**Hand coffee grinder: product brief**

**Who and why**
- For people who grind fresh coffee for one to three cups, at home or travelling, without mains power.
- One hand holds the grinder and the other turns the handle. The grounds collect in a container underneath.

**Capacity and size**
- 30 g of roasted beans in one fill: at least 90 ml of free room.
- Room for the grounds: at least 100 ml.
- At most 55 mm across, handle aside, to suit small hands and a bag pocket.
- At most 235 mm tall with the handle fitted.
- Handle reaches at most 135 mm from the centre line.
- At most 350 g empty.

**Grind**
- The gap between the grinding teeth, tip to tip, goes from 0.3 mm or less to 0.9 mm or more.
- Repeatable steps of at most 0.06 mm in that gap, which hold during use.

**Loads and duty**
- Grinding takes up to 2 N m, with at most 25 N of push at the handle.
- A hard bean or small stone can jam it at 4 N m. Nothing may bend for good.
- A hand may lean on the handle with 38 N downwards.
- Two fills a day for five years.

**Handling and cleaning**
- Filling and emptying need no tools.
- Grinding parts come out by hand for rinsing.
- Container and lid stay on when the full grinder is lifted by either end, and pull off with at most 30 N.

**Environment and standards**
- Damp kitchens, bags, the odd knock; washed by hand.
- Everything that touches coffee complies with Regulation (EC) No 1935/2004.

**Volume**
- 100,000 a year. Processes and suppliers are open.

# The design

### What the hand and the beans ask for

At 2 N m, a 25 N push needs a crank of at least 80 mm. I take 106 mm: 2 / 0.106 = 19 N in use and 38 N in a 4 N m jam. With a 28 mm knob the reach is 106 + 14 = 120 mm.

The jam torque runs from crank to shaft to inner burr, through the beans to the outer burr, and back to the holding hand. Every joint on that loop must carry 4 N m.

### One slim stack

Cup, body and cap share one axis. The body is a 48 mm tube with a 0.4 mm wall, serving as hopper and grip. The cup overlaps it by 21.5 mm, leaving 61 mm of bare tube between cup and cap for the hand.

Inside, one plastic carrier holds the outer burr and both shaft bushes, so one moulding sets their alignment.

| Choice | Taken | Alternative | Why it loses |
|---|---|---|---|
| Shaft support | Bushes 65 mm apart on a tall column | Bushes 25 mm apart, freeing hopper room | With 0.06 mm play, the burr 35 mm lower moves 0.11 mm off centre instead of 0.06 |
| Grind setting | Nut under the inner burr | Threaded ring round the shell, moving the outer burr | Easier to reach, but grinding torque passes through its thread, so it needs a lock |
| Burrs | Hardened stainless | Alumina | About 45 g lighter (estimate), but chips more easily on a stone or in a fall |
| Crank fixing | Slot dropped over a blade | Nut on top | Holds against lifting, but must come off at every fill |
| Cup and cap | Sprung over pips | Threads | Need lining up and turning, and trap grounds |

### Burrs that are tightest at the exit

The inner burr's lower band slopes 30° from the axis and the outer burr's flare 25°, so the passage between them narrows down to the exit. Only on the five coarsest clicks is the throat above tighter. Five deep flutes crack the beans against twelve coarse teeth; bands of 40 and 42 fine teeth finish them.

The burr base slides on a 6 mm square on the shaft, and an M6 x 1 wing nut sets its height. Twelve ridges on the nut click into twelve grooves in the base: 1/12 = 0.083 mm of height, or 0.083 x tan 30° = 0.048 mm of radial gap. Nut and base both turn with the shaft, so grinding does not drive the nut.

A 0.9 mm wire spring, 9.8 mm mean diameter with 5 active coils, has a rate of 70,000 x 0.9⁴ / (8 x 9.8³ x 5) = 1.2 N/mm. Compressed 8.5 to 10.5 mm, it gives 10 to 13 N. It keeps the clicks seated and the shaft's collar down on its bush.

### Carrying a jam

- **Blade, 10 x 3 mm:** 4000 / (0.27 x 10 x 3²) = 165 MPa shear. Annealed 304 would yield, so this relies on the cold-worked head.
- **Base socket:** each face bears on the 2.6 mm between its middle and the square's rounded corner, so it takes 4000 / (4 x 1.73) = 578 N. Over the 6 mm parallel length that is 578 / (2.6 x 6) = 37 MPa mean, but twice that, 74 MPa, at the corner. Acetal yields at about 65, so the parallel length must grow; 8 mm would give 56 MPa. That isn't in the model yet.
- **Base to inner burr:** four ribs take about 140 N each, 20 MPa on their flat flanks.
- **Outer burr:** three lugs at 18.3 mm radius take 73 N each, about 14 MPa on their flat flanks.
- **Carrier to body:** three dimples take 57 N each on 4.3 mm², 13 MPa.

A 38 N lean puts 38 x 106 = 4.0 N m on the crank. If all of it crosses the slotted hub, the 9.9 mm of metal left, 2.5 mm thick, sees 391 MPa. S355 would yield at 355, so the arm is made of S500MC, which yields at 500 but springs back more in forming; this needs a test. The blade's foot lies at 45° to this load and is bent at 2830 / 15 + 2830 / 50 = 245 MPa, which again relies on cold work.

### Pieces and how 100,000 a year shapes them

| Piece | Material | Process | What it asks of the shape |
|---|---|---|---|
| Cup | 304, 0.4 mm | Drawn in stages with anneals, mouth sized, brushed | Widens only towards the mouth |
| Cap | 304, 0.4 mm | Drawn, pierced, brushed | Hole pierced after its boss is drawn |
| Body | 304 tube | Sawn, rim rolled, pips embossed, dimpled | Carrier backs the tube at the dimples |
| Carrier | Acetal | Injection moulded | Draft; splits for the undrafted sleeve; notches above the catches |
| Bush (2) | Acetal | Moulded, reamed | Stock left on the running land |
| Burrs (2) | 420 stainless | Powder injection moulded, sintered, hardened | Teeth draw straight out |
| Burr base | Acetal | Injection moulded | Side cores under the barbs |
| Wing nut | PA6 | Moulded over a steel nut | Plastic round the hexagon |
| Shaft | 304 wire | Cold formed, rolled, blade milled | Steps fall away from the collar |
| Spring | Stainless wire | Coiled | Closed ends |
| Crank arm | S500MC, nickel plated | Blanked, formed, pierced | Even thickness; room for plating in the slot |
| Knob | PP | Injection moulded | Hollow head, parted at its widest line |
| Knob pin | 304 wire | Cold headed, riveted | Shoulder longer than the knob's bore |

Bought: two DIN 988 8 x 14 x 0.5 washers, a DIN 7993 A8 snap ring and a DIN 6330 M6 nut, all stainless.

### Putting it together

1. Pass the pin through the knob and rivet it to the arm.
2. Press the bushes into the carrier. Push the carrier into the body from above, down to the rolled rim, and press the dimples.
3. Drop in the shaft. From below add washer, spring, washer and snap ring.
4. Push the outer burr along its lugs until the catches snap.
5. Snap the base into the inner burr, slide both on the shaft and screw on the wing nut.
6. Fit cup, cap and crank.

For washing, the nut, inner burr with its base, and outer burr come out from below. The snap ring then stops the lower washer, so spring and shaft stay in the body.

### Against the brief

| Target | Verdict |
|---|---|
| Beans, 90 ml | Met: 124 ml inside, less 17 ml of column, spokes and shaft = 107 ml |
| Grounds, 100 ml | Met: 128 ml to the body's foot, less 11 ml of hanging parts = about 117 ml |
| 55 mm across | Met: 49.2 mm at cup band and cap |
| 235 mm tall | Met: 201.4 mm |
| 135 mm reach | Met: 120 mm |
| 350 g | Not yet shown: 346 g by the sum, but the three shells weigh about 107 g, so sheet 4% over its 0.4 mm uses up the margin. Its thickness must be held below that, or mass taken out |
| Gap 0.3 to 0.9 mm | Met between tooth tips: 0.11 to 1.27 mm radially at the exit, with 1.1 mm at the throat on the coarsest click. With 0.09 mm of play and up to 0.05 mm of bending (estimate), the finest gap may close on one side and reach 0.22 mm on the other |
| Steps of 0.06 mm | Met: 0.048 mm, 24 steps |
| Setting holds | Open while the outer burr can drop (see below); the clicks are to be tested |
| 25 N push | Met: 19 N |
| 4 N m jam | Missed by the sum at the base socket's corners, which need a longer parallel length; then to be tested, the blade above all |
| 38 N lean | Met by the sum at the crank's hub, with up to 391 MPa against 500; the formed hub and the blade's foot are to be tested |
| Five years' duty | To be tested, for burr and bush wear |
| No tools | Met for cap, cup, crank, nut and inner burr; the outer burr's pull, estimated at 14 N, is to be tested |
| Stay on, off at 30 N | To be tested; estimated 15 to 20 N against a full weight of 4 N |
| Damp, washing, knocks | To be tested, the plated crank and thin shells above all |
| Food contact | To be tested on finished parts |

**Mass.** With 71 mm of bare tube, the steel burrs would bring the grinder to 360 g, 10 g too much. Alumina would clear the target. I keep steel, so hopper, column and shaft are 10 mm shorter than that: about 4.7 g less tube, 3.9 g less shaft and 5.6 g less carrier make 360 - 14 = 346 g, to be checked by weighing, since sheet at the thick end of its tolerance could use up the last 4 g. This costs 10 mm of grip and about 13 ml of bean room, which leaves 107 ml.

Trade-offs I accept, except where marked open:

- **Centring.** While grinding, the inner burr can sit 0.09 mm off centre. Turned empty, all the fits together allow about 0.25 mm, so the burrs may brush on the three finest clicks. With 0.05 mm of bending, grinding too can shift it 0.14 mm, more than the finest gap of 0.11 mm. Open: the fits must be tightened or the finest click given up, and wear from brushing checked.
- **Finest grind.** Where grooves of both burrs meet at the exit, the opening is about 0.3 mm. Evenness needs a sieve test.
- **Outer burr.** If the first beans drag it harder than its catches hold, it can drop by the set gap until grounds lift it again. Open: the drag has to be measured and the catches made to hold more than that, yet still let go by hand.
- **Loose crank.** It can tip about 2° on the blade and lifts off if pulled up.
- **Grip.** The pips resist pulling, not turning, so the hand must hold the body and not the cup.
- **Tight sizing.** The pips spring the shells out by only 0.12 mm a side, so bores and pips must be sized to 0.05 mm across.
- **No coarse stop.** The nut can be unscrewed completely, which washing needs.

design.py (build123d, millimetres) builds the pieces and their assembly, and ends with product, the parts list, where each made piece names the folder of its shop programs. Its other words: bodies: what moves as one, the first standing still; joins: how the copies of a body hold; joints: a tree, each at 0 in the pose drawn; after: joints that move first; holds_by: the pair that keeps a setting, or hand, or load; flexible: thin and springy; stops: copies that meet at the end of a range; followers: pushed along until they touch; springs: their two ends; order: each copy with the way it comes from, and how far; show: about six seconds of the product at work; set: formed after fitting; comes_out: pulls right out; yearly: how many are made in a year; spec: the ratings, loads, sizes and flows of such a product.

FILE: design.py
"""Hand coffee grinder: conical burrs in a stainless tube, with catch cup, cap and lift-off crank."""
from math import cos, radians, sin, sqrt, tan

from build123d import *


# Cup, body and cap
SHEET = 0.4
BODY_R, BODY_Z, BODY_H = 24, 74.5, 92.5
RIM_R, RIM_IN = 1.5, 21.5  # the body's rolled lower rim
DIMPLE_Z, DIMPLE_R, DIMPLE_DEEP = 11, 2.4, 1.3  # a dimple behind each lug of the carrier
EASE, GRIP = 0.2, 0.12  # a side: cup and cap clear the body by EASE, and its pips spring them out by GRIP; all are sized to 0.05 across
PIPS, PIP_R, PIP_Z = 3, 3, (10, 18, BODY_H - 4)  # two rings of pips under the cup's band, and one under the cap
BAND_R = BODY_R + EASE + SHEET
CUP_H, CUP_EDGE, STEP_ANGLE = 96, 1.5, 30
FOOT_R, FOOT_RISE = 19, 0.8  # the cup's recessed bottom
CAP_SKIRT, CAP_EDGE, LIP_FOOT_R, LIP_R, LIP_TOP, CAP_HOLE = 9.3, 2, 7.4, 6.6, 4.2, 12.5
CAP_CROWN = 3  # degrees

# Carrier and bushes
WALL, TAPER, PLAY = 2, 0.6, 0.2  # moulded wall, degrees of draft, and play across loose fits
FIT, SLIDE = 0.06, 0.2  # play across the fits that centre the burrs: reamed bushes and drafted stem and lugs; the sliding square
DRAFT = tan(radians(TAPER))
SLEEVE_R, SLEEVE_H = BODY_R - SHEET, 74  # a push fit that backs the tube all along
SEAT_R, SEAT_Z, FUNNEL_H = 16.5, 9.5, 7
COLUMN_R, COLUMN_FOOT, COLUMN_TOP = 7.1, 33.5, 91.5
BORE_WAIST = (COLUMN_FOOT + COLUMN_TOP) / 2
SPOKE_T, SPOKE_EDGE = 2.8, [(SEAT_R, SEAT_Z + 1.5), (SEAT_R - 1.5, COLUMN_FOOT - 3), (COLUMN_R + 2, COLUMN_FOOT)]
LUGS, LUG_W, LUG_IN = 3, 3, 17.7
CATCH_W, CATCH_T, CATCH, CATCH_PRESS = 4, 1, 0.55, 0.15  # drawn as moulded: the seated outer burr bends each catch out by CATCH_PRESS
BUSH_D, BUSH_TIGHT, BUSH_L, BUSH_FLANGE_D, BUSH_FLANGE_T, BUSH_LAND = 10.5, 0.1, 8, 13.5, 1.5, 4.5
BUSH_HEAD_D, BUSH_HEAD_H = 12, 6

# Shaft
BORE_D = 8  # of the bushes
SHANK_R = (BORE_D - FIT) / 2
COLLAR_R, COLLAR_H = 5.5, 0.8
BLADE_W, BLADE_T, BLADE_TURN, TIP_H = 10, 3, 45, 11.5
BLADE_FOOT = COLLAR_H + COLLAR_R - BLADE_W / 2
SQUARE, SQUARE_FROM, SQUARE_TO = 6, -106.5, -88  # the square that drives the burr base
THREAD_D, PITCH, SHAFT_END = 6, 1, -119  # ISO metric M6 x 1
THREAD_TO = SQUARE_FROM - 1.5 * PITCH
SHAFT_HEAD = [(SHANK_R, 0, 0.2), (COLLAR_R, 0, 0.2), (COLLAR_R, COLLAR_H), (BLADE_W / 2, BLADE_FOOT), (BLADE_W / 2, TIP_H - 1, 0.5), (1.5, TIP_H, 6), (0, TIP_H)]

RING_R, RING_H, RING_FLARE, THROAT_R, THROAT_Z, MOUTH_R = 19, 14, 25, 13, 4.5, 14.2
SHOULDER, SHOULDER_Z = 0.6, RING_H / 2  # the outer burr's step, under which the catches press
CATCH_Z = SEAT_Z - RING_H + SHOULDER_Z
CONE_R, CONE_H, CONE_ANGLE, CONE_RIM, CONE_BAND, CONE_TOP_R = 15.5, 20, 30, 1.2, 7, 10
EXIT_R = THROAT_R + THROAT_Z * tan(radians(RING_FLARE))
WAIST_R = CONE_R - (CONE_BAND - CONE_RIM) * tan(radians(CONE_ANGLE))
# Teeth: count, root line as (radius, angle, height), and the ways of the steep and the relieved flank in plan; the fine ones run out at the exit
RING_COARSE = 12, [(SEAT_R - 0.3, 0, RING_H), (THROAT_R + 1.4, -4, THROAT_Z)], (215, 121)
RING_FINE = 42, [(THROAT_R + 0.55, 0, THROAT_Z), (EXIT_R + 0.1, -6, 0)], (180, 112)
CONE_FLUTES = 5, [(7.5, 0, CONE_H + 0.5), (8, 3.8, 14.5), (9.6, 15, 9), (14.2, 28, 5.2)], (55, -80)
CONE_FINE = 40, [(WAIST_R - 0.9, 0, CONE_BAND + 6), (WAIST_R - 0.6, 0.5, CONE_BAND), (CONE_R + 0.1, 10, 1.1)], (40, -65)

# Burr base, wing nut and spring
FLANGE_R, FLANGE_T, FLANGE_SUNK, STEM_R = 11, 2.5, 1.5, 6.5
RIBS, RIB_W, RIB_R, RIB_H = 4, 2.5, 8.7, 4.5
BARB, BARB_W, BARB_H, SLIT_W, SLIT_H, FINGER_IN = 0.5, 4.5, 2.5, 1.5, 9, 5
BARB_Z = FLANGE_T - FLANGE_SUNK + CONE_H + PLAY / 2
SOCKET_H, SOCKET_LAND, SOCKET_TURN = BARB_Z + BARB_H - SLIT_H - 0.5, 6, 45  # the slits end above the socket's thick flats
CLEAR_R = BORE_D / 2 + 0.25  # of the bores that pass over the shaft
CLICKS, CLICK_AT, CLICK_L, CLICK_R, CLICK_H = 12, 5.8, 2, 2, 0.15
FINER, COARSER = 9, 15  # clicks each way from a medium grind
HUB_R, HUB_H, HUB_FACE, WINGS, WING_R, WING_T, WING_H = 7.7, 14.5, 4, 4, 15, 2.6, 12
INSERT_AF, INSERT_H = 10, 9  # DIN 6330 M6
SPRING_D, SPRING_WIRE, SPRING_COILS, SPRING_FREE = 10.7, 0.9, 5, 21
WASHER_BORE, WASHER_D, WASHER_T = 8.1, 14, 0.5  # DIN 988 8 x 14 x 0.5
GROOVE_D, GROOVE_W, CLIP_WIRE, CLIP_GAP = 7.2, 0.9, 0.8, 30  # DIN 7993 A8 and its groove; the gap in degrees
WASHER_DROP = 2  # from a medium grind until the snap ring stops the lower washer

# Crank
ARM_T, CRANK_R, ARM_HUB_D, ARM_EYE_D = 2.5, 106, 20, 12
ARM_SWEEP, ARM_WIDTHS = 36, (19, 12.5, 9.5)  # the bow in plan
RAMP_FROM, RAMP, SLOPE_TO, SLOPE, EYE_DROP, BEND_R = 10.5, 25, 99, 7.5, 1.6, 6
BOSS_R, BOSS_H, BOSS_HOLLOW = 6.7, 1.7, 5.7
SLOT_W, SLOT_L, SLOT_R = BLADE_T + 0.1, BLADE_W + 0.1, 0.3
KNOB_R, KNOB_H, KNOB_WAIST, SKIRT_R, SKIRT_Z, NECK_R = 14, 27.5, 19, 12.3, 13.2, 6.1
KNOB_BORE, KNOB_SEAT, KNOB_HOLLOW = 6, 22, 24
PIN_R, PIN_HEAD_R, PIN_L, PIN_TOP = (KNOB_BORE - PLAY) / 2, 4.25, KNOB_SEAT + 2 * PLAY, 24
TAIL_R, RIVET_R = 1.75, 2.5
PIN_SHANK = [(TAIL_R, 0), (PIN_R, 0), (PIN_R, PIN_L, 0.2), (PIN_HEAD_R, PIN_L), (PIN_HEAD_R, PIN_TOP, 0.8), (0, PIN_TOP)]

# Heights in the product
CARRIER_Z = BODY_Z + SHEET
CAP_Z = BODY_Z + BODY_H - sqrt((CAP_EDGE - SHEET) ** 2 - (CAP_EDGE - SHEET - EASE) ** 2)  # the cap's corner rests on the body's rim
RING_Z = CARRIER_Z + SEAT_Z - RING_H
SHAFT_Z = CARRIER_Z + COLUMN_TOP + BUSH_HEAD_H
ARM_Z = SHAFT_Z + COLLAR_H + COLLAR_R - BOSS_HOLLOW
KNOB_AT = (CRANK_R, 0, ARM_Z - EYE_DROP + ARM_T)
LIFT = (FINER + 0.5) * PITCH / CLICKS + CLICK_H  # the burrs touch half a click past the finest one
CONE_Z = RING_Z - CONE_RIM - (CONE_R - EXIT_R) / tan(radians(CONE_ANGLE)) - LIFT
BASE_Z = CONE_Z + FLANGE_SUNK - FLANGE_T
WASHER_Z = BASE_Z + BARB_Z + BARB_H
CLIP_Z = WASHER_Z - WASHER_DROP - CLIP_WIRE / 2
SPRING_Z = WASHER_Z + WASHER_T
SPRING_L = CARRIER_Z + COLUMN_FOOT - BUSH_HEAD_H - WASHER_T - SPRING_Z


def profile(*corners):
    """An upright face through corners (r, z) or (r, z, fillet radius)."""
    with BuildSketch() as sketch:
        Polygon(*[c[:2] for c in corners], align=None)
        for r, z, radius in (c for c in corners if len(c) == 3):
            fillet(sketch.vertices().sort_by_distance((r, z, 0))[0], radius)
    return Plane.XZ * sketch.face()


def gashes(count, root, flanks, reach, ruled=True):
    """The vees between a burr's teeth; each draws straight out of the mould."""
    points = [Vector(r, 0, z).rotate(Axis.Z, angle) for r, angle, z in root]
    vee = Solid.make_loft([Wire.make_polygon([p, *(p + Vector(reach, 0).rotate(Axis.Z, a) for a in flanks)]) for p in points], ruled)
    return [place * vee for place in PolarLocations(0, count)]


def dimples(grow=0):
    """The balls that press the body's dimples."""
    ball = Pos(Z=DIMPLE_Z) * Solid.make_sphere(DIMPLE_R + grow)
    return [place * ball for place in PolarLocations(BODY_R + DIMPLE_R - DIMPLE_DEEP, LUGS)]


def make_cup():
    """The band at its mouth takes the body, whose rim lands on the step."""
    angle = radians(STEP_ANGLE)
    step = BODY_Z + RIM_R + ((RIM_R + EASE) * cos(angle) - RIM_R) / sin(angle) - SHEET * tan(angle / 2)
    with BuildPart() as cup:
        revolve(profile((0, FOOT_RISE), (FOOT_R - 2, FOOT_RISE, 2), (FOOT_R, 0, 2), (BODY_R, 0, CUP_EDGE),
                        (BODY_R, step - (BAND_R - BODY_R) / tan(angle), 0.8), (BAND_R, step, 1.2), (BAND_R, CUP_H), (0, CUP_H)))
        offset(amount=-SHEET, openings=cup.faces().sort_by(Axis.Z)[-1])
    return cup.part


def make_body():
    """Hopper and grip. The rolled rim carries the carrier, the dimples lock it, and the pips hold cup and cap."""
    inside = BODY_R - SHEET
    middle = Solid.make_cylinder(BODY_R - SHEET / 2, BODY_H)
    pips = [Pos(Z=z) * place for z in PIP_Z for place in PolarLocations(BODY_R + EASE + GRIP - PIP_R, PIPS, 180)]
    with BuildPart() as body:
        revolve(profile((RIM_IN, 0), (BODY_R, 0, RIM_R), (BODY_R, BODY_H), (inside, BODY_H), (inside, SHEET, RIM_R - SHEET), (RIM_IN, SHEET)))
        add([ball & middle for ball in dimples(SHEET)])
        add(dimples(), mode=Mode.SUBTRACT)
        add([place * Rot(Z=180) * Solid.make_sphere(PIP_R) - middle for place in pips])
        add([place * Rot(Z=180) * Solid.make_sphere(PIP_R - SHEET) for place in pips], mode=Mode.SUBTRACT)
    return body.part


def make_cap(pierced=True):
    """A low boss is drawn in its crown and pierced for the upper bush, which stands out of it."""
    edge = CAP_EDGE * tan(radians(45 - CAP_CROWN / 2))
    foot = edge + (BAND_R - LIP_FOOT_R) * tan(radians(CAP_CROWN))
    with BuildPart() as cap:
        revolve(profile((0, -CAP_SKIRT), (BAND_R, -CAP_SKIRT), (BAND_R, edge, CAP_EDGE), (LIP_FOOT_R, foot, 1.2), (LIP_R, LIP_TOP, 0.8), (0, LIP_TOP)))
        offset(amount=-SHEET, openings=cap.faces().sort_by(Axis.Z)[0])
        if pierced:
            Hole(CAP_HOLE / 2)
    return cap.part


def catch_bays():
    """The drafted bays between the lugs that each hold a catch and the notch above it."""
    with BuildPart() as bays:
        with BuildSketch():
            with PolarLocations(RING_R, LUGS, 180):
                Rectangle(2 * CATCH_W, CATCH_W)
        extrude(amount=SEAT_Z + FUNNEL_H, taper=-TAPER)
    return bays.part


def make_carrier():
    """Holds the outer burr and the shaft's bushes on one axis; beans fall between the tall spokes that brace its column."""
    inside, seat = SLEEVE_R - WALL, BUSH_D / 2
    low, high = COLUMN_FOOT + BUSH_L, COLUMN_TOP - BUSH_L
    face, root = RING_R + PLAY / 2, SEAT_Z + FUNNEL_H
    ramp, crest = CATCH_Z + CATCH_PRESS + PLAY / 2, CATCH_Z + CATCH_PRESS - CATCH
    with BuildPart() as carrier:
        # spokes
        with BuildSketch(Plane.XY.offset(SEAT_Z + 1.5)):
            with PolarLocations(seat, LUGS):
                Rectangle(SLEEVE_R - seat - 0.2, SPOKE_T, align=(Align.MIN, Align.CENTER))
        extrude(amount=SLEEVE_H - SEAT_Z - 3, taper=TAPER)
        revolve(profile((0, SEAT_Z), *SPOKE_EDGE, (0, COLUMN_FOOT)), mode=Mode.SUBTRACT)
        # sleeve, with a rounded foot that leads it in, and a funnel whose underside is the outer burr's seat
        revolve(profile((inside, 0), (SLEEVE_R, 0, RIM_R - 0.3), (SLEEVE_R, SLEEVE_H), (SLEEVE_R - 0.6, SLEEVE_H), (SLEEVE_R - 1.2, SLEEVE_H - 1),
                        (inside, root, 2), SPOKE_EDGE[0], (SEAT_R + 0.1, SEAT_Z), (RING_R + 0.5, SEAT_Z), (inside - 0.2, SEAT_Z + 2.5, 0.4)))
        # lugs, whose flanks centre the outer burr; their feet lie free inside the body's rim, and one takes the gate
        with BuildSketch():
            with PolarLocations(LUG_IN, LUGS):
                RectangleRounded(inside + 0.7 - LUG_IN, LUG_W - FIT - 2 * CATCH_Z * DRAFT, 0.5, align=(Align.MIN, Align.CENTER))
        extrude(amount=SEAT_Z + 2.5, taper=-TAPER)
        # catches that press the outer burr on to its seat and let go at a pull, and a notch above each for the steel that forms its ramp
        with BuildPart(mode=Mode.SUBTRACT):
            revolve(profile((0, ramp), (face, ramp), (face + (root - ramp) * DRAFT, root), (0, root)))
            add(catch_bays(), mode=Mode.INTERSECT)
        with BuildPart():
            revolve(profile((face + 0.2, 0.3), (face + CATCH_T, 0.3), (face + CATCH_T + 0.2, SEAT_Z + 2), (face + 0.2, SEAT_Z + 2), (face + 0.2, SEAT_Z),
                            (face + (SEAT_Z - ramp) * DRAFT, SEAT_Z), (face, ramp), (RING_R - CATCH, crest), (RING_R - CATCH + 0.05, crest - 0.4)))
            add(catch_bays(), mode=Mode.INTERSECT)
        # column, with a seat for a bush at each end
        revolve(profile((0, COLUMN_FOOT), (COLUMN_R + (COLUMN_TOP - COLUMN_FOOT) * DRAFT, COLUMN_FOOT), (COLUMN_R, COLUMN_TOP), (0, COLUMN_TOP)))
        fillet([e for e in carrier.edges(Select.NEW) if e.length > 2 * WALL], 0.8)
        revolve(profile((0, COLUMN_FOOT), (seat + 0.3, COLUMN_FOOT), (seat, COLUMN_FOOT + 0.5), (seat, low), (seat - 0.5, BORE_WAIST),
                        (seat, high), (seat, COLUMN_TOP - 0.5), (seat + 0.3, COLUMN_TOP), (0, COLUMN_TOP)), mode=Mode.SUBTRACT)
        # pockets for the body's dimples
        add([Pos(Z=-SHEET) * ball for ball in dimples(SHEET)], mode=Mode.SUBTRACT)
    return carrier.part


def make_bush():
    """Its head bears the shaft's collar at the top of the column, and the spring's washer at the foot. The shaft runs in the head, clear of the squeezed spigot."""
    bore, spigot, head = BORE_D / 2, (BUSH_D + BUSH_TIGHT) / 2, BUSH_HEAD_D / 2
    land = BUSH_HEAD_H - 0.3
    with BuildPart() as bush:
        revolve(profile((bore + 0.25, -BUSH_L), (spigot - 0.25, -BUSH_L), (spigot, 0.8 - BUSH_L), (spigot, 0, 0.3), (BUSH_FLANGE_D / 2, 0),
                        (BUSH_FLANGE_D / 2, BUSH_FLANGE_T), (head, BUSH_FLANGE_T, 0.3), (head - BUSH_HEAD_H * DRAFT, BUSH_HEAD_H, 0.5),
                        (bore + 0.25, BUSH_HEAD_H), (bore, land), (bore, land - BUSH_LAND), (bore + 0.15, 0)))
    return bush.part


def make_shaft():
    """From the top: blade for the crank, collar, journal, groove for the snap ring, square for the burr base, thread for the wing nut."""
    thread = THREAD_D / 2
    with BuildPart() as shaft:
        revolve(profile((0, SHAFT_END), (thread - 0.6, SHAFT_END), (thread, SHAFT_END + 0.6), (thread, SQUARE_FROM), (SHANK_R, SQUARE_FROM + 1), *SHAFT_HEAD))
        with BuildSketch(Plane.XY.offset(BLADE_FOOT)):
            Circle(COLLAR_R)
            Rectangle(BLADE_T, 2 * COLLAR_R, mode=Mode.SUBTRACT)
        extrude(amount=TIP_H, mode=Mode.SUBTRACT)
        with BuildSketch(Plane.XY.offset(CLIP_Z - SHAFT_Z)):
            Circle(COLLAR_R)
            Circle(GROOVE_D / 2, mode=Mode.SUBTRACT)
        extrude(amount=GROOVE_W / 2, both=True, mode=Mode.SUBTRACT)
        with BuildSketch(Plane.XY.offset(SQUARE_FROM)):
            Circle(COLLAR_R)
            Rectangle(SQUARE, SQUARE, mode=Mode.SUBTRACT)
        extrude(amount=SQUARE_TO - SQUARE_FROM, mode=Mode.SUBTRACT)
    return shaft.part


def make_washer():
    """A steel seat for each end of the spring. Both turn with it, and the upper one runs on the bush."""
    with BuildPart() as washer:
        with BuildSketch():
            Circle(WASHER_D / 2)
            Circle(WASHER_BORE / 2, mode=Mode.SUBTRACT)
        extrude(amount=WASHER_T)
    return washer.part


def make_snap_ring():
    """Catches the lower washer when the cone is off, so that spring and shaft stay in the body."""
    with BuildPart() as clip:
        with BuildSketch(Plane.XZ):
            with Locations(((GROOVE_D + CLIP_WIRE) / 2, 0)):
                Circle(CLIP_WIRE / 2)
        revolve(revolution_arc=360 - CLIP_GAP)
    return clip.part


def make_outer_burr():
    """Coarse teeth down to the throat, fine teeth in the flare below it, and a groove for each lug. It stands out of the body, to be pulled for washing."""
    grip = RING_R - SHOULDER
    with BuildPart() as ring:
        revolve(profile((EXIT_R, 0), (grip - SHOULDER_Z * DRAFT, 0, 0.4), (grip, SHOULDER_Z - SHOULDER), (RING_R, SHOULDER_Z),
                        (RING_R - SHOULDER_Z * DRAFT, RING_H, 0.4), (MOUTH_R, RING_H), (THROAT_R, THROAT_Z)))
        add(gashes(*RING_COARSE, reach=7), mode=Mode.SUBTRACT)
        add(gashes(*RING_FINE, reach=3), mode=Mode.SUBTRACT)
        with BuildSketch(Plane.XY.offset(SHOULDER_Z)):
            with PolarLocations(LUG_IN - PLAY, LUGS, 180):
                RectangleRounded(LUG_W, LUG_W, 0.6, align=(Align.MIN, Align.CENTER))
        extrude(amount=SHOULDER_Z, both=True, taper=-TAPER, mode=Mode.SUBTRACT)
    return ring.part


def make_inner_burr():
    """Swept flutes crack the beans and feed the fine teeth as it turns clockwise."""
    with BuildPart() as cone:
        revolve(profile((STEM_R, FLANGE_SUNK, 0.8), (FLANGE_R + 0.2, FLANGE_SUNK), (FLANGE_R + 0.5, 0), (CONE_R, 0), (CONE_R, CONE_RIM),
                        (WAIST_R, CONE_BAND), (CONE_TOP_R, CONE_H), (STEM_R - (CONE_H - FLANGE_SUNK) * DRAFT, CONE_H)))
        add(gashes(*CONE_FINE, reach=3), mode=Mode.SUBTRACT)
        add(gashes(*CONE_FLUTES, reach=20, ruled=False), mode=Mode.SUBTRACT)
        # recesses for the base's ribs
        with BuildSketch(Plane.XY.offset(FLANGE_SUNK)):
            with PolarLocations(CLEAR_R, RIBS, 45):
                RectangleRounded(RIB_R + PLAY - CLEAR_R, RIB_W + PLAY, 0.7, align=(Align.MIN, Align.CENTER))
        extrude(amount=RIB_H + 0.3, taper=1, mode=Mode.SUBTRACT)
    return cone.part

def make_burr_base():
    """Slides on the shaft's square, and carries and drives the inner burr, whose snug bore backs the socket's wall."""
    stem, top = STEM_R - FIT / 2, BARB_Z + BARB_H
    neck, mouth = stem - (BARB_Z - FLANGE_T) * DRAFT, (SOCKET_H - SOCKET_LAND) / 2
    with BuildPart() as base:
        revolve(profile((0, 0), (FLANGE_R, 0), (FLANGE_R - FLANGE_T * DRAFT, FLANGE_T), (stem, FLANGE_T, 0.6), (neck, BARB_Z), (neck - 0.1, top), (0, top)))
        # drive ribs
        with BuildSketch(Plane.XY.offset(FLANGE_T)):
            with PolarLocations(CLEAR_R, RIBS, 45):
                RectangleRounded(RIB_R - CLEAR_R, RIB_W, 0.7, align=(Align.MIN, Align.CENTER))
        extrude(amount=RIB_H, taper=1)
        # two barbs, and the slits that let them snap in and be pinched out
        with BuildPart():
            revolve(profile((0, BARB_Z), (neck + BARB, BARB_Z), (neck + BARB, BARB_Z + 0.5), (neck - 0.1, top), (0, top)))
            Box(BARB_W, 2 * FLANGE_R, 2 * top, mode=Mode.INTERSECT)
        slit = profile((-SLIT_W / 2, top), (0.15 - SLIT_W / 2, top - SLIT_H, 0.5), (SLIT_W / 2 - 0.15, top - SLIT_H, 0.5), (SLIT_W / 2, top))
        for side in (1, -1):
            extrude(Rot(Z=side * SOCKET_TURN) * slit, FLANGE_R, both=True, mode=Mode.SUBTRACT)
        # square socket, parallel in its middle, and a round bore between the fingers that passes over the snap ring
        for z, wider in ((0, mouth * DRAFT), (mouth, 0), (SOCKET_H - mouth, 0), (SOCKET_H, mouth * DRAFT)):
            with BuildSketch(Plane.XY.offset(z)):
                RectangleRounded(SQUARE + SLIDE + 2 * wider, SQUARE + SLIDE + 2 * wider, 0.5 + wider, rotation=SOCKET_TURN)
        loft(ruled=True, mode=Mode.SUBTRACT)
        revolve(profile((0, SOCKET_H), (FINGER_IN - SLIT_H * DRAFT, SOCKET_H, 0.4), (FINGER_IN, top), (0, top)), mode=Mode.SUBTRACT)
        # click grooves
        with Locations((0, 0, CLICK_H - CLICK_R)), PolarLocations(CLICK_AT, CLICKS):
            Cylinder(CLICK_R, CLICK_L + 0.8, rotation=(0, 90, 0), mode=Mode.SUBTRACT)
    return base.part

def make_insert():
    """A standard nut without its chamfers."""
    with BuildPart() as insert:
        with BuildSketch():
            RegularPolygon(INSERT_AF / 2, 6, major_radius=False)
            Circle(THREAD_D / 2, mode=Mode.SUBTRACT)
        extrude(amount=INSERT_H)
    return insert.part


def make_wing_nut():
    """Sets the grind. The spring keeps its low ridges in the base's grooves."""
    tips = -HUB_FACE - WING_H - 0.5
    with BuildPart() as nut:
        revolve(profile((0, 0), (HUB_R - 0.4, 0, 0.3), (HUB_R, -HUB_FACE), (HUB_R - 0.2, -HUB_H, 0.8), (0, -HUB_H)))
        with BuildSketch(Plane.XY.offset(-HUB_FACE)):
            with PolarLocations(WING_R / 2, WINGS):
                RectangleRounded(WING_R, WING_T, 0.8)
        extrude(amount=-WING_H, taper=1)
        revolve(profile((0, -HUB_H), (HUB_R - 1, -HUB_H), (WING_R - 3, tips), (0, tips)), mode=Mode.SUBTRACT)
        with Locations((0, 0, CLICK_H - CLICK_R)), PolarLocations(CLICK_AT, CLICKS):
            Cylinder(CLICK_R, CLICK_L, rotation=(0, 90, 0))
        revolve(profile((0, 0), (CLEAR_R + 0.1, 0), (CLEAR_R, -HUB_FACE), (CLEAR_R, -HUB_H), (0, -HUB_H)), mode=Mode.SUBTRACT)
        with Locations((0, 0, -HUB_FACE - INSERT_H)):
            add(make_insert(), mode=Mode.SUBTRACT)
    return nut.part


def make_spring():
    """The room that the coils take as fitted."""
    with BuildPart() as spring:
        with BuildSketch():
            Circle(SPRING_D / 2)
            Circle(SPRING_D / 2 - SPRING_WIRE, mode=Mode.SUBTRACT)
        extrude(amount=SPRING_L)
    return spring.part


def arm_outline():
    """The arm from above: a bow that tapers from the hub to the eye."""
    bow = CRANK_R / 2 / sin(radians(ARM_SWEEP))
    centre = Vector(0, -bow).rotate(Axis.Z, ARM_SWEEP)
    with BuildSketch() as outline:
        with BuildLine():
            edges = [ThreePointArc(*[centre + Vector(0, bow + side * w / 2).rotate(Axis.Z, (1 - i) * ARM_SWEEP) for i, w in enumerate(ARM_WIDTHS)]) for side in (1, -1)]
            for end in (0, 1):
                Line(edges[0] @ end, edges[1] @ end)
        make_face()
        Circle(ARM_HUB_D / 2)
        with Locations((CRANK_R, 0)):
            Circle(ARM_EYE_D / 2)
        fillet([v for v in outline.vertices() if v.X < ARM_HUB_D and abs(v.Y) > 0.1], 15)
        fillet([v for v in outline.vertices() if v.X > CRANK_R - ARM_EYE_D and abs(v.Y) > 0.1], 2)
    return outline.face()


def arm_form(up, boss):
    """All that lies under the arm's lower face (up = 0) or upper face (up = ARM_T): hub with its boss, ramp, slope and eye."""
    far, floor, hollow = 1.5 * CRANK_R, -ARM_HUB_D, BEND_R + ARM_T - up
    foot, heel, eye = RAMP_FROM - up * tan(radians(RAMP / 2)), SLOPE_TO + up * tan(radians(SLOPE / 2)), up - EYE_DROP
    ramp = profile((-far, floor), (far, floor), (far, up + (far - foot) * tan(radians(RAMP))), (foot, up, hollow), (-far, up))
    slope = profile((floor, floor), (CRANK_R - floor, floor), (CRANK_R - floor, eye), (heel, eye, hollow), (floor, eye + (heel - floor) * tan(radians(SLOPE))))
    with BuildPart() as form:
        extrude(slope, 30, both=True)
        extrude(Rot(Z=ARM_SWEEP) * ramp, far, both=True, mode=Mode.INTERSECT)
        fillet(form.edges().sort_by(Axis.Z)[-1], BEND_R + up)
        revolve(profile((0, up), (boss, up), (boss - BOSS_H, up + BOSS_H, 1), (0, up + BOSS_H)))
    return form.part


def make_arm():
    """Its slot drops over the blade, and the hollow of its boss rests on the collar."""
    with BuildPart() as arm:
        extrude(arm_outline(), ARM_HUB_D - 1, both=True)
        add(arm_form(ARM_T, BOSS_R), mode=Mode.INTERSECT)
        add(arm_form(0, BOSS_HOLLOW), mode=Mode.SUBTRACT)
        with BuildSketch():
            RectangleRounded(SLOT_W, SLOT_L, SLOT_R, rotation=BLADE_TURN)
        extrude(amount=ARM_T + BOSS_H, mode=Mode.SUBTRACT)
        with Locations(Location((CRANK_R, 0, -EYE_DROP), (180, 0, 0))):
            CounterSinkHole(TAIL_R, RIVET_R, ARM_T, 90)
    return arm.part


def make_knob():
    """A mushroom, hollow under its head, with a well for the pin's head."""
    bore, mouth, well = KNOB_BORE / 2, (KNOB_BORE + KNOB_SEAT * DRAFT) / 2, PIN_HEAD_R + 0.3
    with BuildPart() as knob:
        with BuildSketch(Plane.XZ):
            with BuildLine():
                skirt = Spline((SKIRT_R, SKIRT_Z), (KNOB_R, KNOB_WAIST), tangents=((0.7, 1), (0.02, 1)))
                crown = Spline(skirt @ 1, (well + 1, KNOB_H), tangents=((-0.02, 1), (-1, 0.08)))
                neck = Polyline(crown @ 1, (well + 0.2, KNOB_H - 0.6), (well, KNOB_SEAT), (mouth, KNOB_SEAT), (bore, KNOB_SEAT / 2), (mouth, 0),
                                (NECK_R - 0.2, 0), (NECK_R + 0.2, KNOB_HOLLOW))
                hollow = Spline(neck @ 1, (SKIRT_R - 1.2, SKIRT_Z), tangents=((1, 0), (0.03, -1)))
                Line(hollow @ 1, skirt @ 0)
            make_face()
        revolve()
    return knob.part


def make_knob_pin():
    """Its shoulder stands on the arm and leaves the knob free; its tail is flared flush into the countersink."""
    with BuildPart() as pin:
        revolve(profile((0, 0.8 - ARM_T), (TAIL_R, -ARM_T), (RIVET_R, -ARM_T), (TAIL_R, RIVET_R - TAIL_R - ARM_T), *PIN_SHANK))
    return pin.part


if __name__ == "__main__":
    keyed = Rot(Z=BLADE_TURN - SOCKET_TURN)
    bush, washer = make_bush(), make_washer()
    assembly = Compound(children=[
        make_cup(),  # Cup-1
        Pos(Z=BODY_Z) * make_body(),  # Body-1
        Pos(Z=CAP_Z) * make_cap(),  # Cap-1
        Pos(Z=CARRIER_Z) * make_carrier(),  # Carrier-1
        Pos(Z=CARRIER_Z + COLUMN_TOP) * bush,  # Bush-1
        Pos(Z=CARRIER_Z + COLUMN_FOOT) * Rot(X=180) * bush,  # Bush-2
        Pos(Z=RING_Z) * Rot(Z=180) * make_outer_burr(),  # Outer burr-1
        Rot(Z=BLADE_TURN) * Pos(Z=SHAFT_Z) * make_shaft(),  # Shaft-1
        Pos(Z=SPRING_Z + SPRING_L) * washer,  # Washer-1
        Pos(Z=SPRING_Z) * make_spring(),  # Spring-1
        Pos(Z=WASHER_Z) * washer,  # Washer-2
        Pos(Z=CLIP_Z) * make_snap_ring(),  # Snap ring-1
        keyed * Pos(Z=CONE_Z) * make_inner_burr(),  # Inner burr-1
        keyed * Pos(Z=BASE_Z) * make_burr_base(),  # Burr base-1
        keyed * Pos(Z=BASE_Z) * make_wing_nut(),  # Wing nut-1
        keyed * Pos(Z=BASE_Z - HUB_FACE - INSERT_H) * make_insert(),  # Nut insert-1
        Pos(Z=ARM_Z) * make_arm(),  # Crank arm-1
        Pos(KNOB_AT) * make_knob(),  # Knob-1
        Pos(KNOB_AT) * make_knob_pin(),  # Knob pin-1
    ])

UP, DOWN = [0, 0, 1], [0, 0, -1]
CLICK = 360 / CLICKS
UNSCREW = BASE_Z - HUB_FACE - SHAFT_Z - SHAFT_END + 0.3  # the wing nut comes off for washing
BRUSHED = {"material": "stainless steel 304", "finish": "brushed stainless steel"}
BRIGHT = {"material": "stainless steel 304", "finish": "stainless steel"}
product = {
    "name": "Hand coffee grinder",
    "yearly": 100000,
    "pieces": {
        "Cup": {"folder": "cup", **BRUSHED},
        "Body": {"folder": "body", **BRUSHED, "set": True},
        "Cap": {"folder": "cap", **BRUSHED},
        "Carrier": {"folder": "carrier", "material": "acetal (POM)", "finish": "#3a2218 plastic"},
        "Bush": {"folder": "bush", "material": "acetal (POM)", "finish": "black plastic"},
        "Outer burr": {"folder": "outer_burr", "material": "stainless steel 420", "finish": "stainless steel"},
        "Inner burr": {"folder": "inner_burr", "material": "stainless steel 420", "finish": "stainless steel"},
        "Shaft": {"folder": "shaft", **BRIGHT, "threads": [{"male": True, "d": THREAD_D, "pitch": PITCH, "from": [0, 0, SHAFT_END], "to": [0, 0, THREAD_TO]}]},
        "Spring": {"folder": "spring", **BRIGHT},
        "Washer": {"bought": "DIN 988 8x14x0.5 A2 shim washer", **BRIGHT},
        "Snap ring": {"bought": "DIN 7993 A8 stainless round wire snap ring", **BRIGHT, "flexible": True},
        "Burr base": {"folder": "burr_base", "material": "acetal (POM)", "finish": "white plastic"},
        "Wing nut": {"folder": "wing_nut", "material": "PA6", "finish": "white plastic"},
        "Nut insert": {"bought": "DIN 6330 M6 A2 hexagon nut, 1.5 d high", **BRIGHT,
                       "threads": [{"male": False, "d": THREAD_D, "pitch": PITCH, "from": [0, 0, 0], "to": [0, 0, INSERT_H]}]},
        "Crank arm": {"folder": "crank_arm", "material": "structural steel S500MC", "finish": "nickel"},
        "Knob": {"folder": "knob", "material": "PP", "finish": "black plastic"},
        "Knob pin": {"folder": "knob_pin", **BRIGHT, "set": True},
    },
    "bodies": {
        "cup": ["Cup-1"],
        "mill": ["Body-1", "Carrier-1", "Bush-1", "Bush-2", "Outer burr-1"],
        "cap": ["Cap-1"],
        "shaft": ["Shaft-1", "Snap ring-1", "Spring-1", "Washer-1"],  # the spring drags its upper washer round on the lower bush
        "spring seat": ["Washer-2"],
        "cone": ["Inner burr-1", "Burr base-1"],
        "nut": ["Wing nut-1", "Nut insert-1"],
        "crank": ["Crank arm-1", "Knob pin-1"],
        "knob": ["Knob-1"],
    },
    "joins": [
        ["Body-1", "Carrier-1", "stake"],  # the carrier stands on the rolled rim, and the dimples are pressed into its pockets
        ["Bush-1", "Carrier-1", "press"],  # the spring also keeps each bush's flange on the column
        ["Bush-2", "Carrier-1", "press"],
        ["Outer burr-1", "Carrier-1", "snap"],
        ["Snap ring-1", "Shaft-1", "snap"],
        ["Burr base-1", "Inner burr-1", "snap"],
        ["Wing nut-1", "Nut insert-1", "overmould"],
        ["Knob pin-1", "Crank arm-1", "stake"],
    ],
    "joints": [
        {"name": "cup off", "type": "slide", "on": "cup", "moves": "mill", "at": [0, 0, BODY_Z], "axis": UP, "range": [0, 50],
         "comes_out": True, "holds_by": ["Cup-1", "Body-1"]},
        {"name": "grind", "type": "hinge", "on": "mill", "moves": "shaft", "at": [0, 0, SHAFT_Z], "axis": DOWN},
        {"name": "crank off", "type": "slide", "on": "shaft", "moves": "crank", "at": [0, 0, ARM_Z], "axis": UP, "range": [0, 40], "comes_out": True},
        # once clear of the body, the cap is lifted on over the blade by hand
        {"name": "cap off", "type": "slide", "on": "mill", "moves": "cap", "at": [0, 0, CAP_Z], "axis": UP, "range": [0, CAP_SKIRT + 0.5],
         "comes_out": True, "after": {"crank off": 40}, "holds_by": ["Cap-1", "Body-1"]},
        {"name": "knob", "type": "hinge", "on": "crank", "moves": "knob", "at": KNOB_AT, "axis": UP},
        {"name": "setting", "type": "screw", "on": "shaft", "moves": "nut", "at": [0, 0, BASE_Z], "axis": UP, "pitch": PITCH,
         "range": [-UNSCREW / PITCH * 360, (FINER + 0.5) * CLICK], "comes_out": True, "after": {"cup off": 50}, "holds_by": ["Wing nut-1", "Burr base-1"]},
        # once the nut is off, the cone slides right off the shaft
        {"name": "gap", "type": "slide", "on": "shaft", "moves": "cone", "at": [0, 0, BASE_Z], "axis": UP, "range": [-UNSCREW, LIFT]},
        {"name": "spring seat", "type": "slide", "on": "shaft", "moves": "spring seat", "at": [0, 0, WASHER_Z], "axis": UP, "range": [-WASHER_DROP, LIFT]},
    ],
    "followers": [{"joint": "gap", "between": ["Burr base-1", "Wing nut-1"], "toward": -1},
                  {"joint": "spring seat", "between": ["Washer-2", "Burr base-1"], "toward": -1}],
    "stops": [{"joint": "gap", "at": LIFT, "between": ["Inner burr-1", "Outer burr-1"]},
              {"joint": "spring seat", "at": -WASHER_DROP, "between": ["Washer-2", "Snap ring-1"]}],
    "springs": [{"copy": "Spring-1", "from": ["spring seat", [0, 0, SPRING_Z]], "to": ["shaft", [0, 0, SPRING_Z + SPRING_L]]}],
    "order": [
        {"group": "crank", "steps": [{"put": ["Crank arm-1"]}, {"put": ["Knob-1"], "from": UP, "travel": 10}, {"put": ["Knob pin-1"], "from": UP, "travel": 35}]},
        {"group": "cone", "steps": [{"put": ["Inner burr-1"]}, {"put": ["Burr base-1"], "from": DOWN, "travel": 30}]},
        # the wing nut is moulded round its insert, not pushed on
        {"group": "nut", "steps": [{"put": ["Nut insert-1"]}, {"put": ["Wing nut-1"], "from": UP, "travel": 15}]},
        {"put": ["Carrier-1"]},
        {"put": ["Bush-1"], "from": UP, "travel": 15},
        {"put": ["Bush-2"], "from": DOWN, "travel": 50},
        {"put": ["Body-1"], "from": DOWN, "travel": 110},
        {"put": ["Shaft-1"], "from": UP, "travel": 135},
        {"put": ["Washer-1"], "from": DOWN, "travel": 55},
        {"put": ["Spring-1"], "from": DOWN, "travel": 55},
        {"put": ["Washer-2"], "from": DOWN, "travel": 45},
        {"put": ["Snap ring-1"], "from": DOWN, "travel": 40},
        {"put": ["Outer burr-1"], "from": DOWN, "travel": 35},
        {"put": ["@cone"], "from": DOWN, "travel": 40},
        {"put": ["@nut"], "from": DOWN, "travel": 15},  # screwed on
        {"put": ["Cup-1"], "from": DOWN, "travel": 50},
        {"put": ["Cap-1"], "from": UP, "travel": 30},
        {"put": ["@crank"], "from": UP, "travel": 20},
    ],
    "spec": {"size": [144.6, 49.2, 201.4], "grams": 346,
             "loads": [{"joint": "grind", "newton_metres": 4}, {"on": "Knob-1", "newtons": 38, "way": DOWN}]},
    "show": [
        {"move": {"cup off": 50}, "seconds": 0.7},
        {"move": {"setting": -COARSER * CLICK}, "seconds": 1.1},
        {"move": {"cup off": 0}, "seconds": 0.7},
        {"move": {"grind": 1080, "knob": 1080}, "seconds": 3.5, "steady": True},
    ],
}
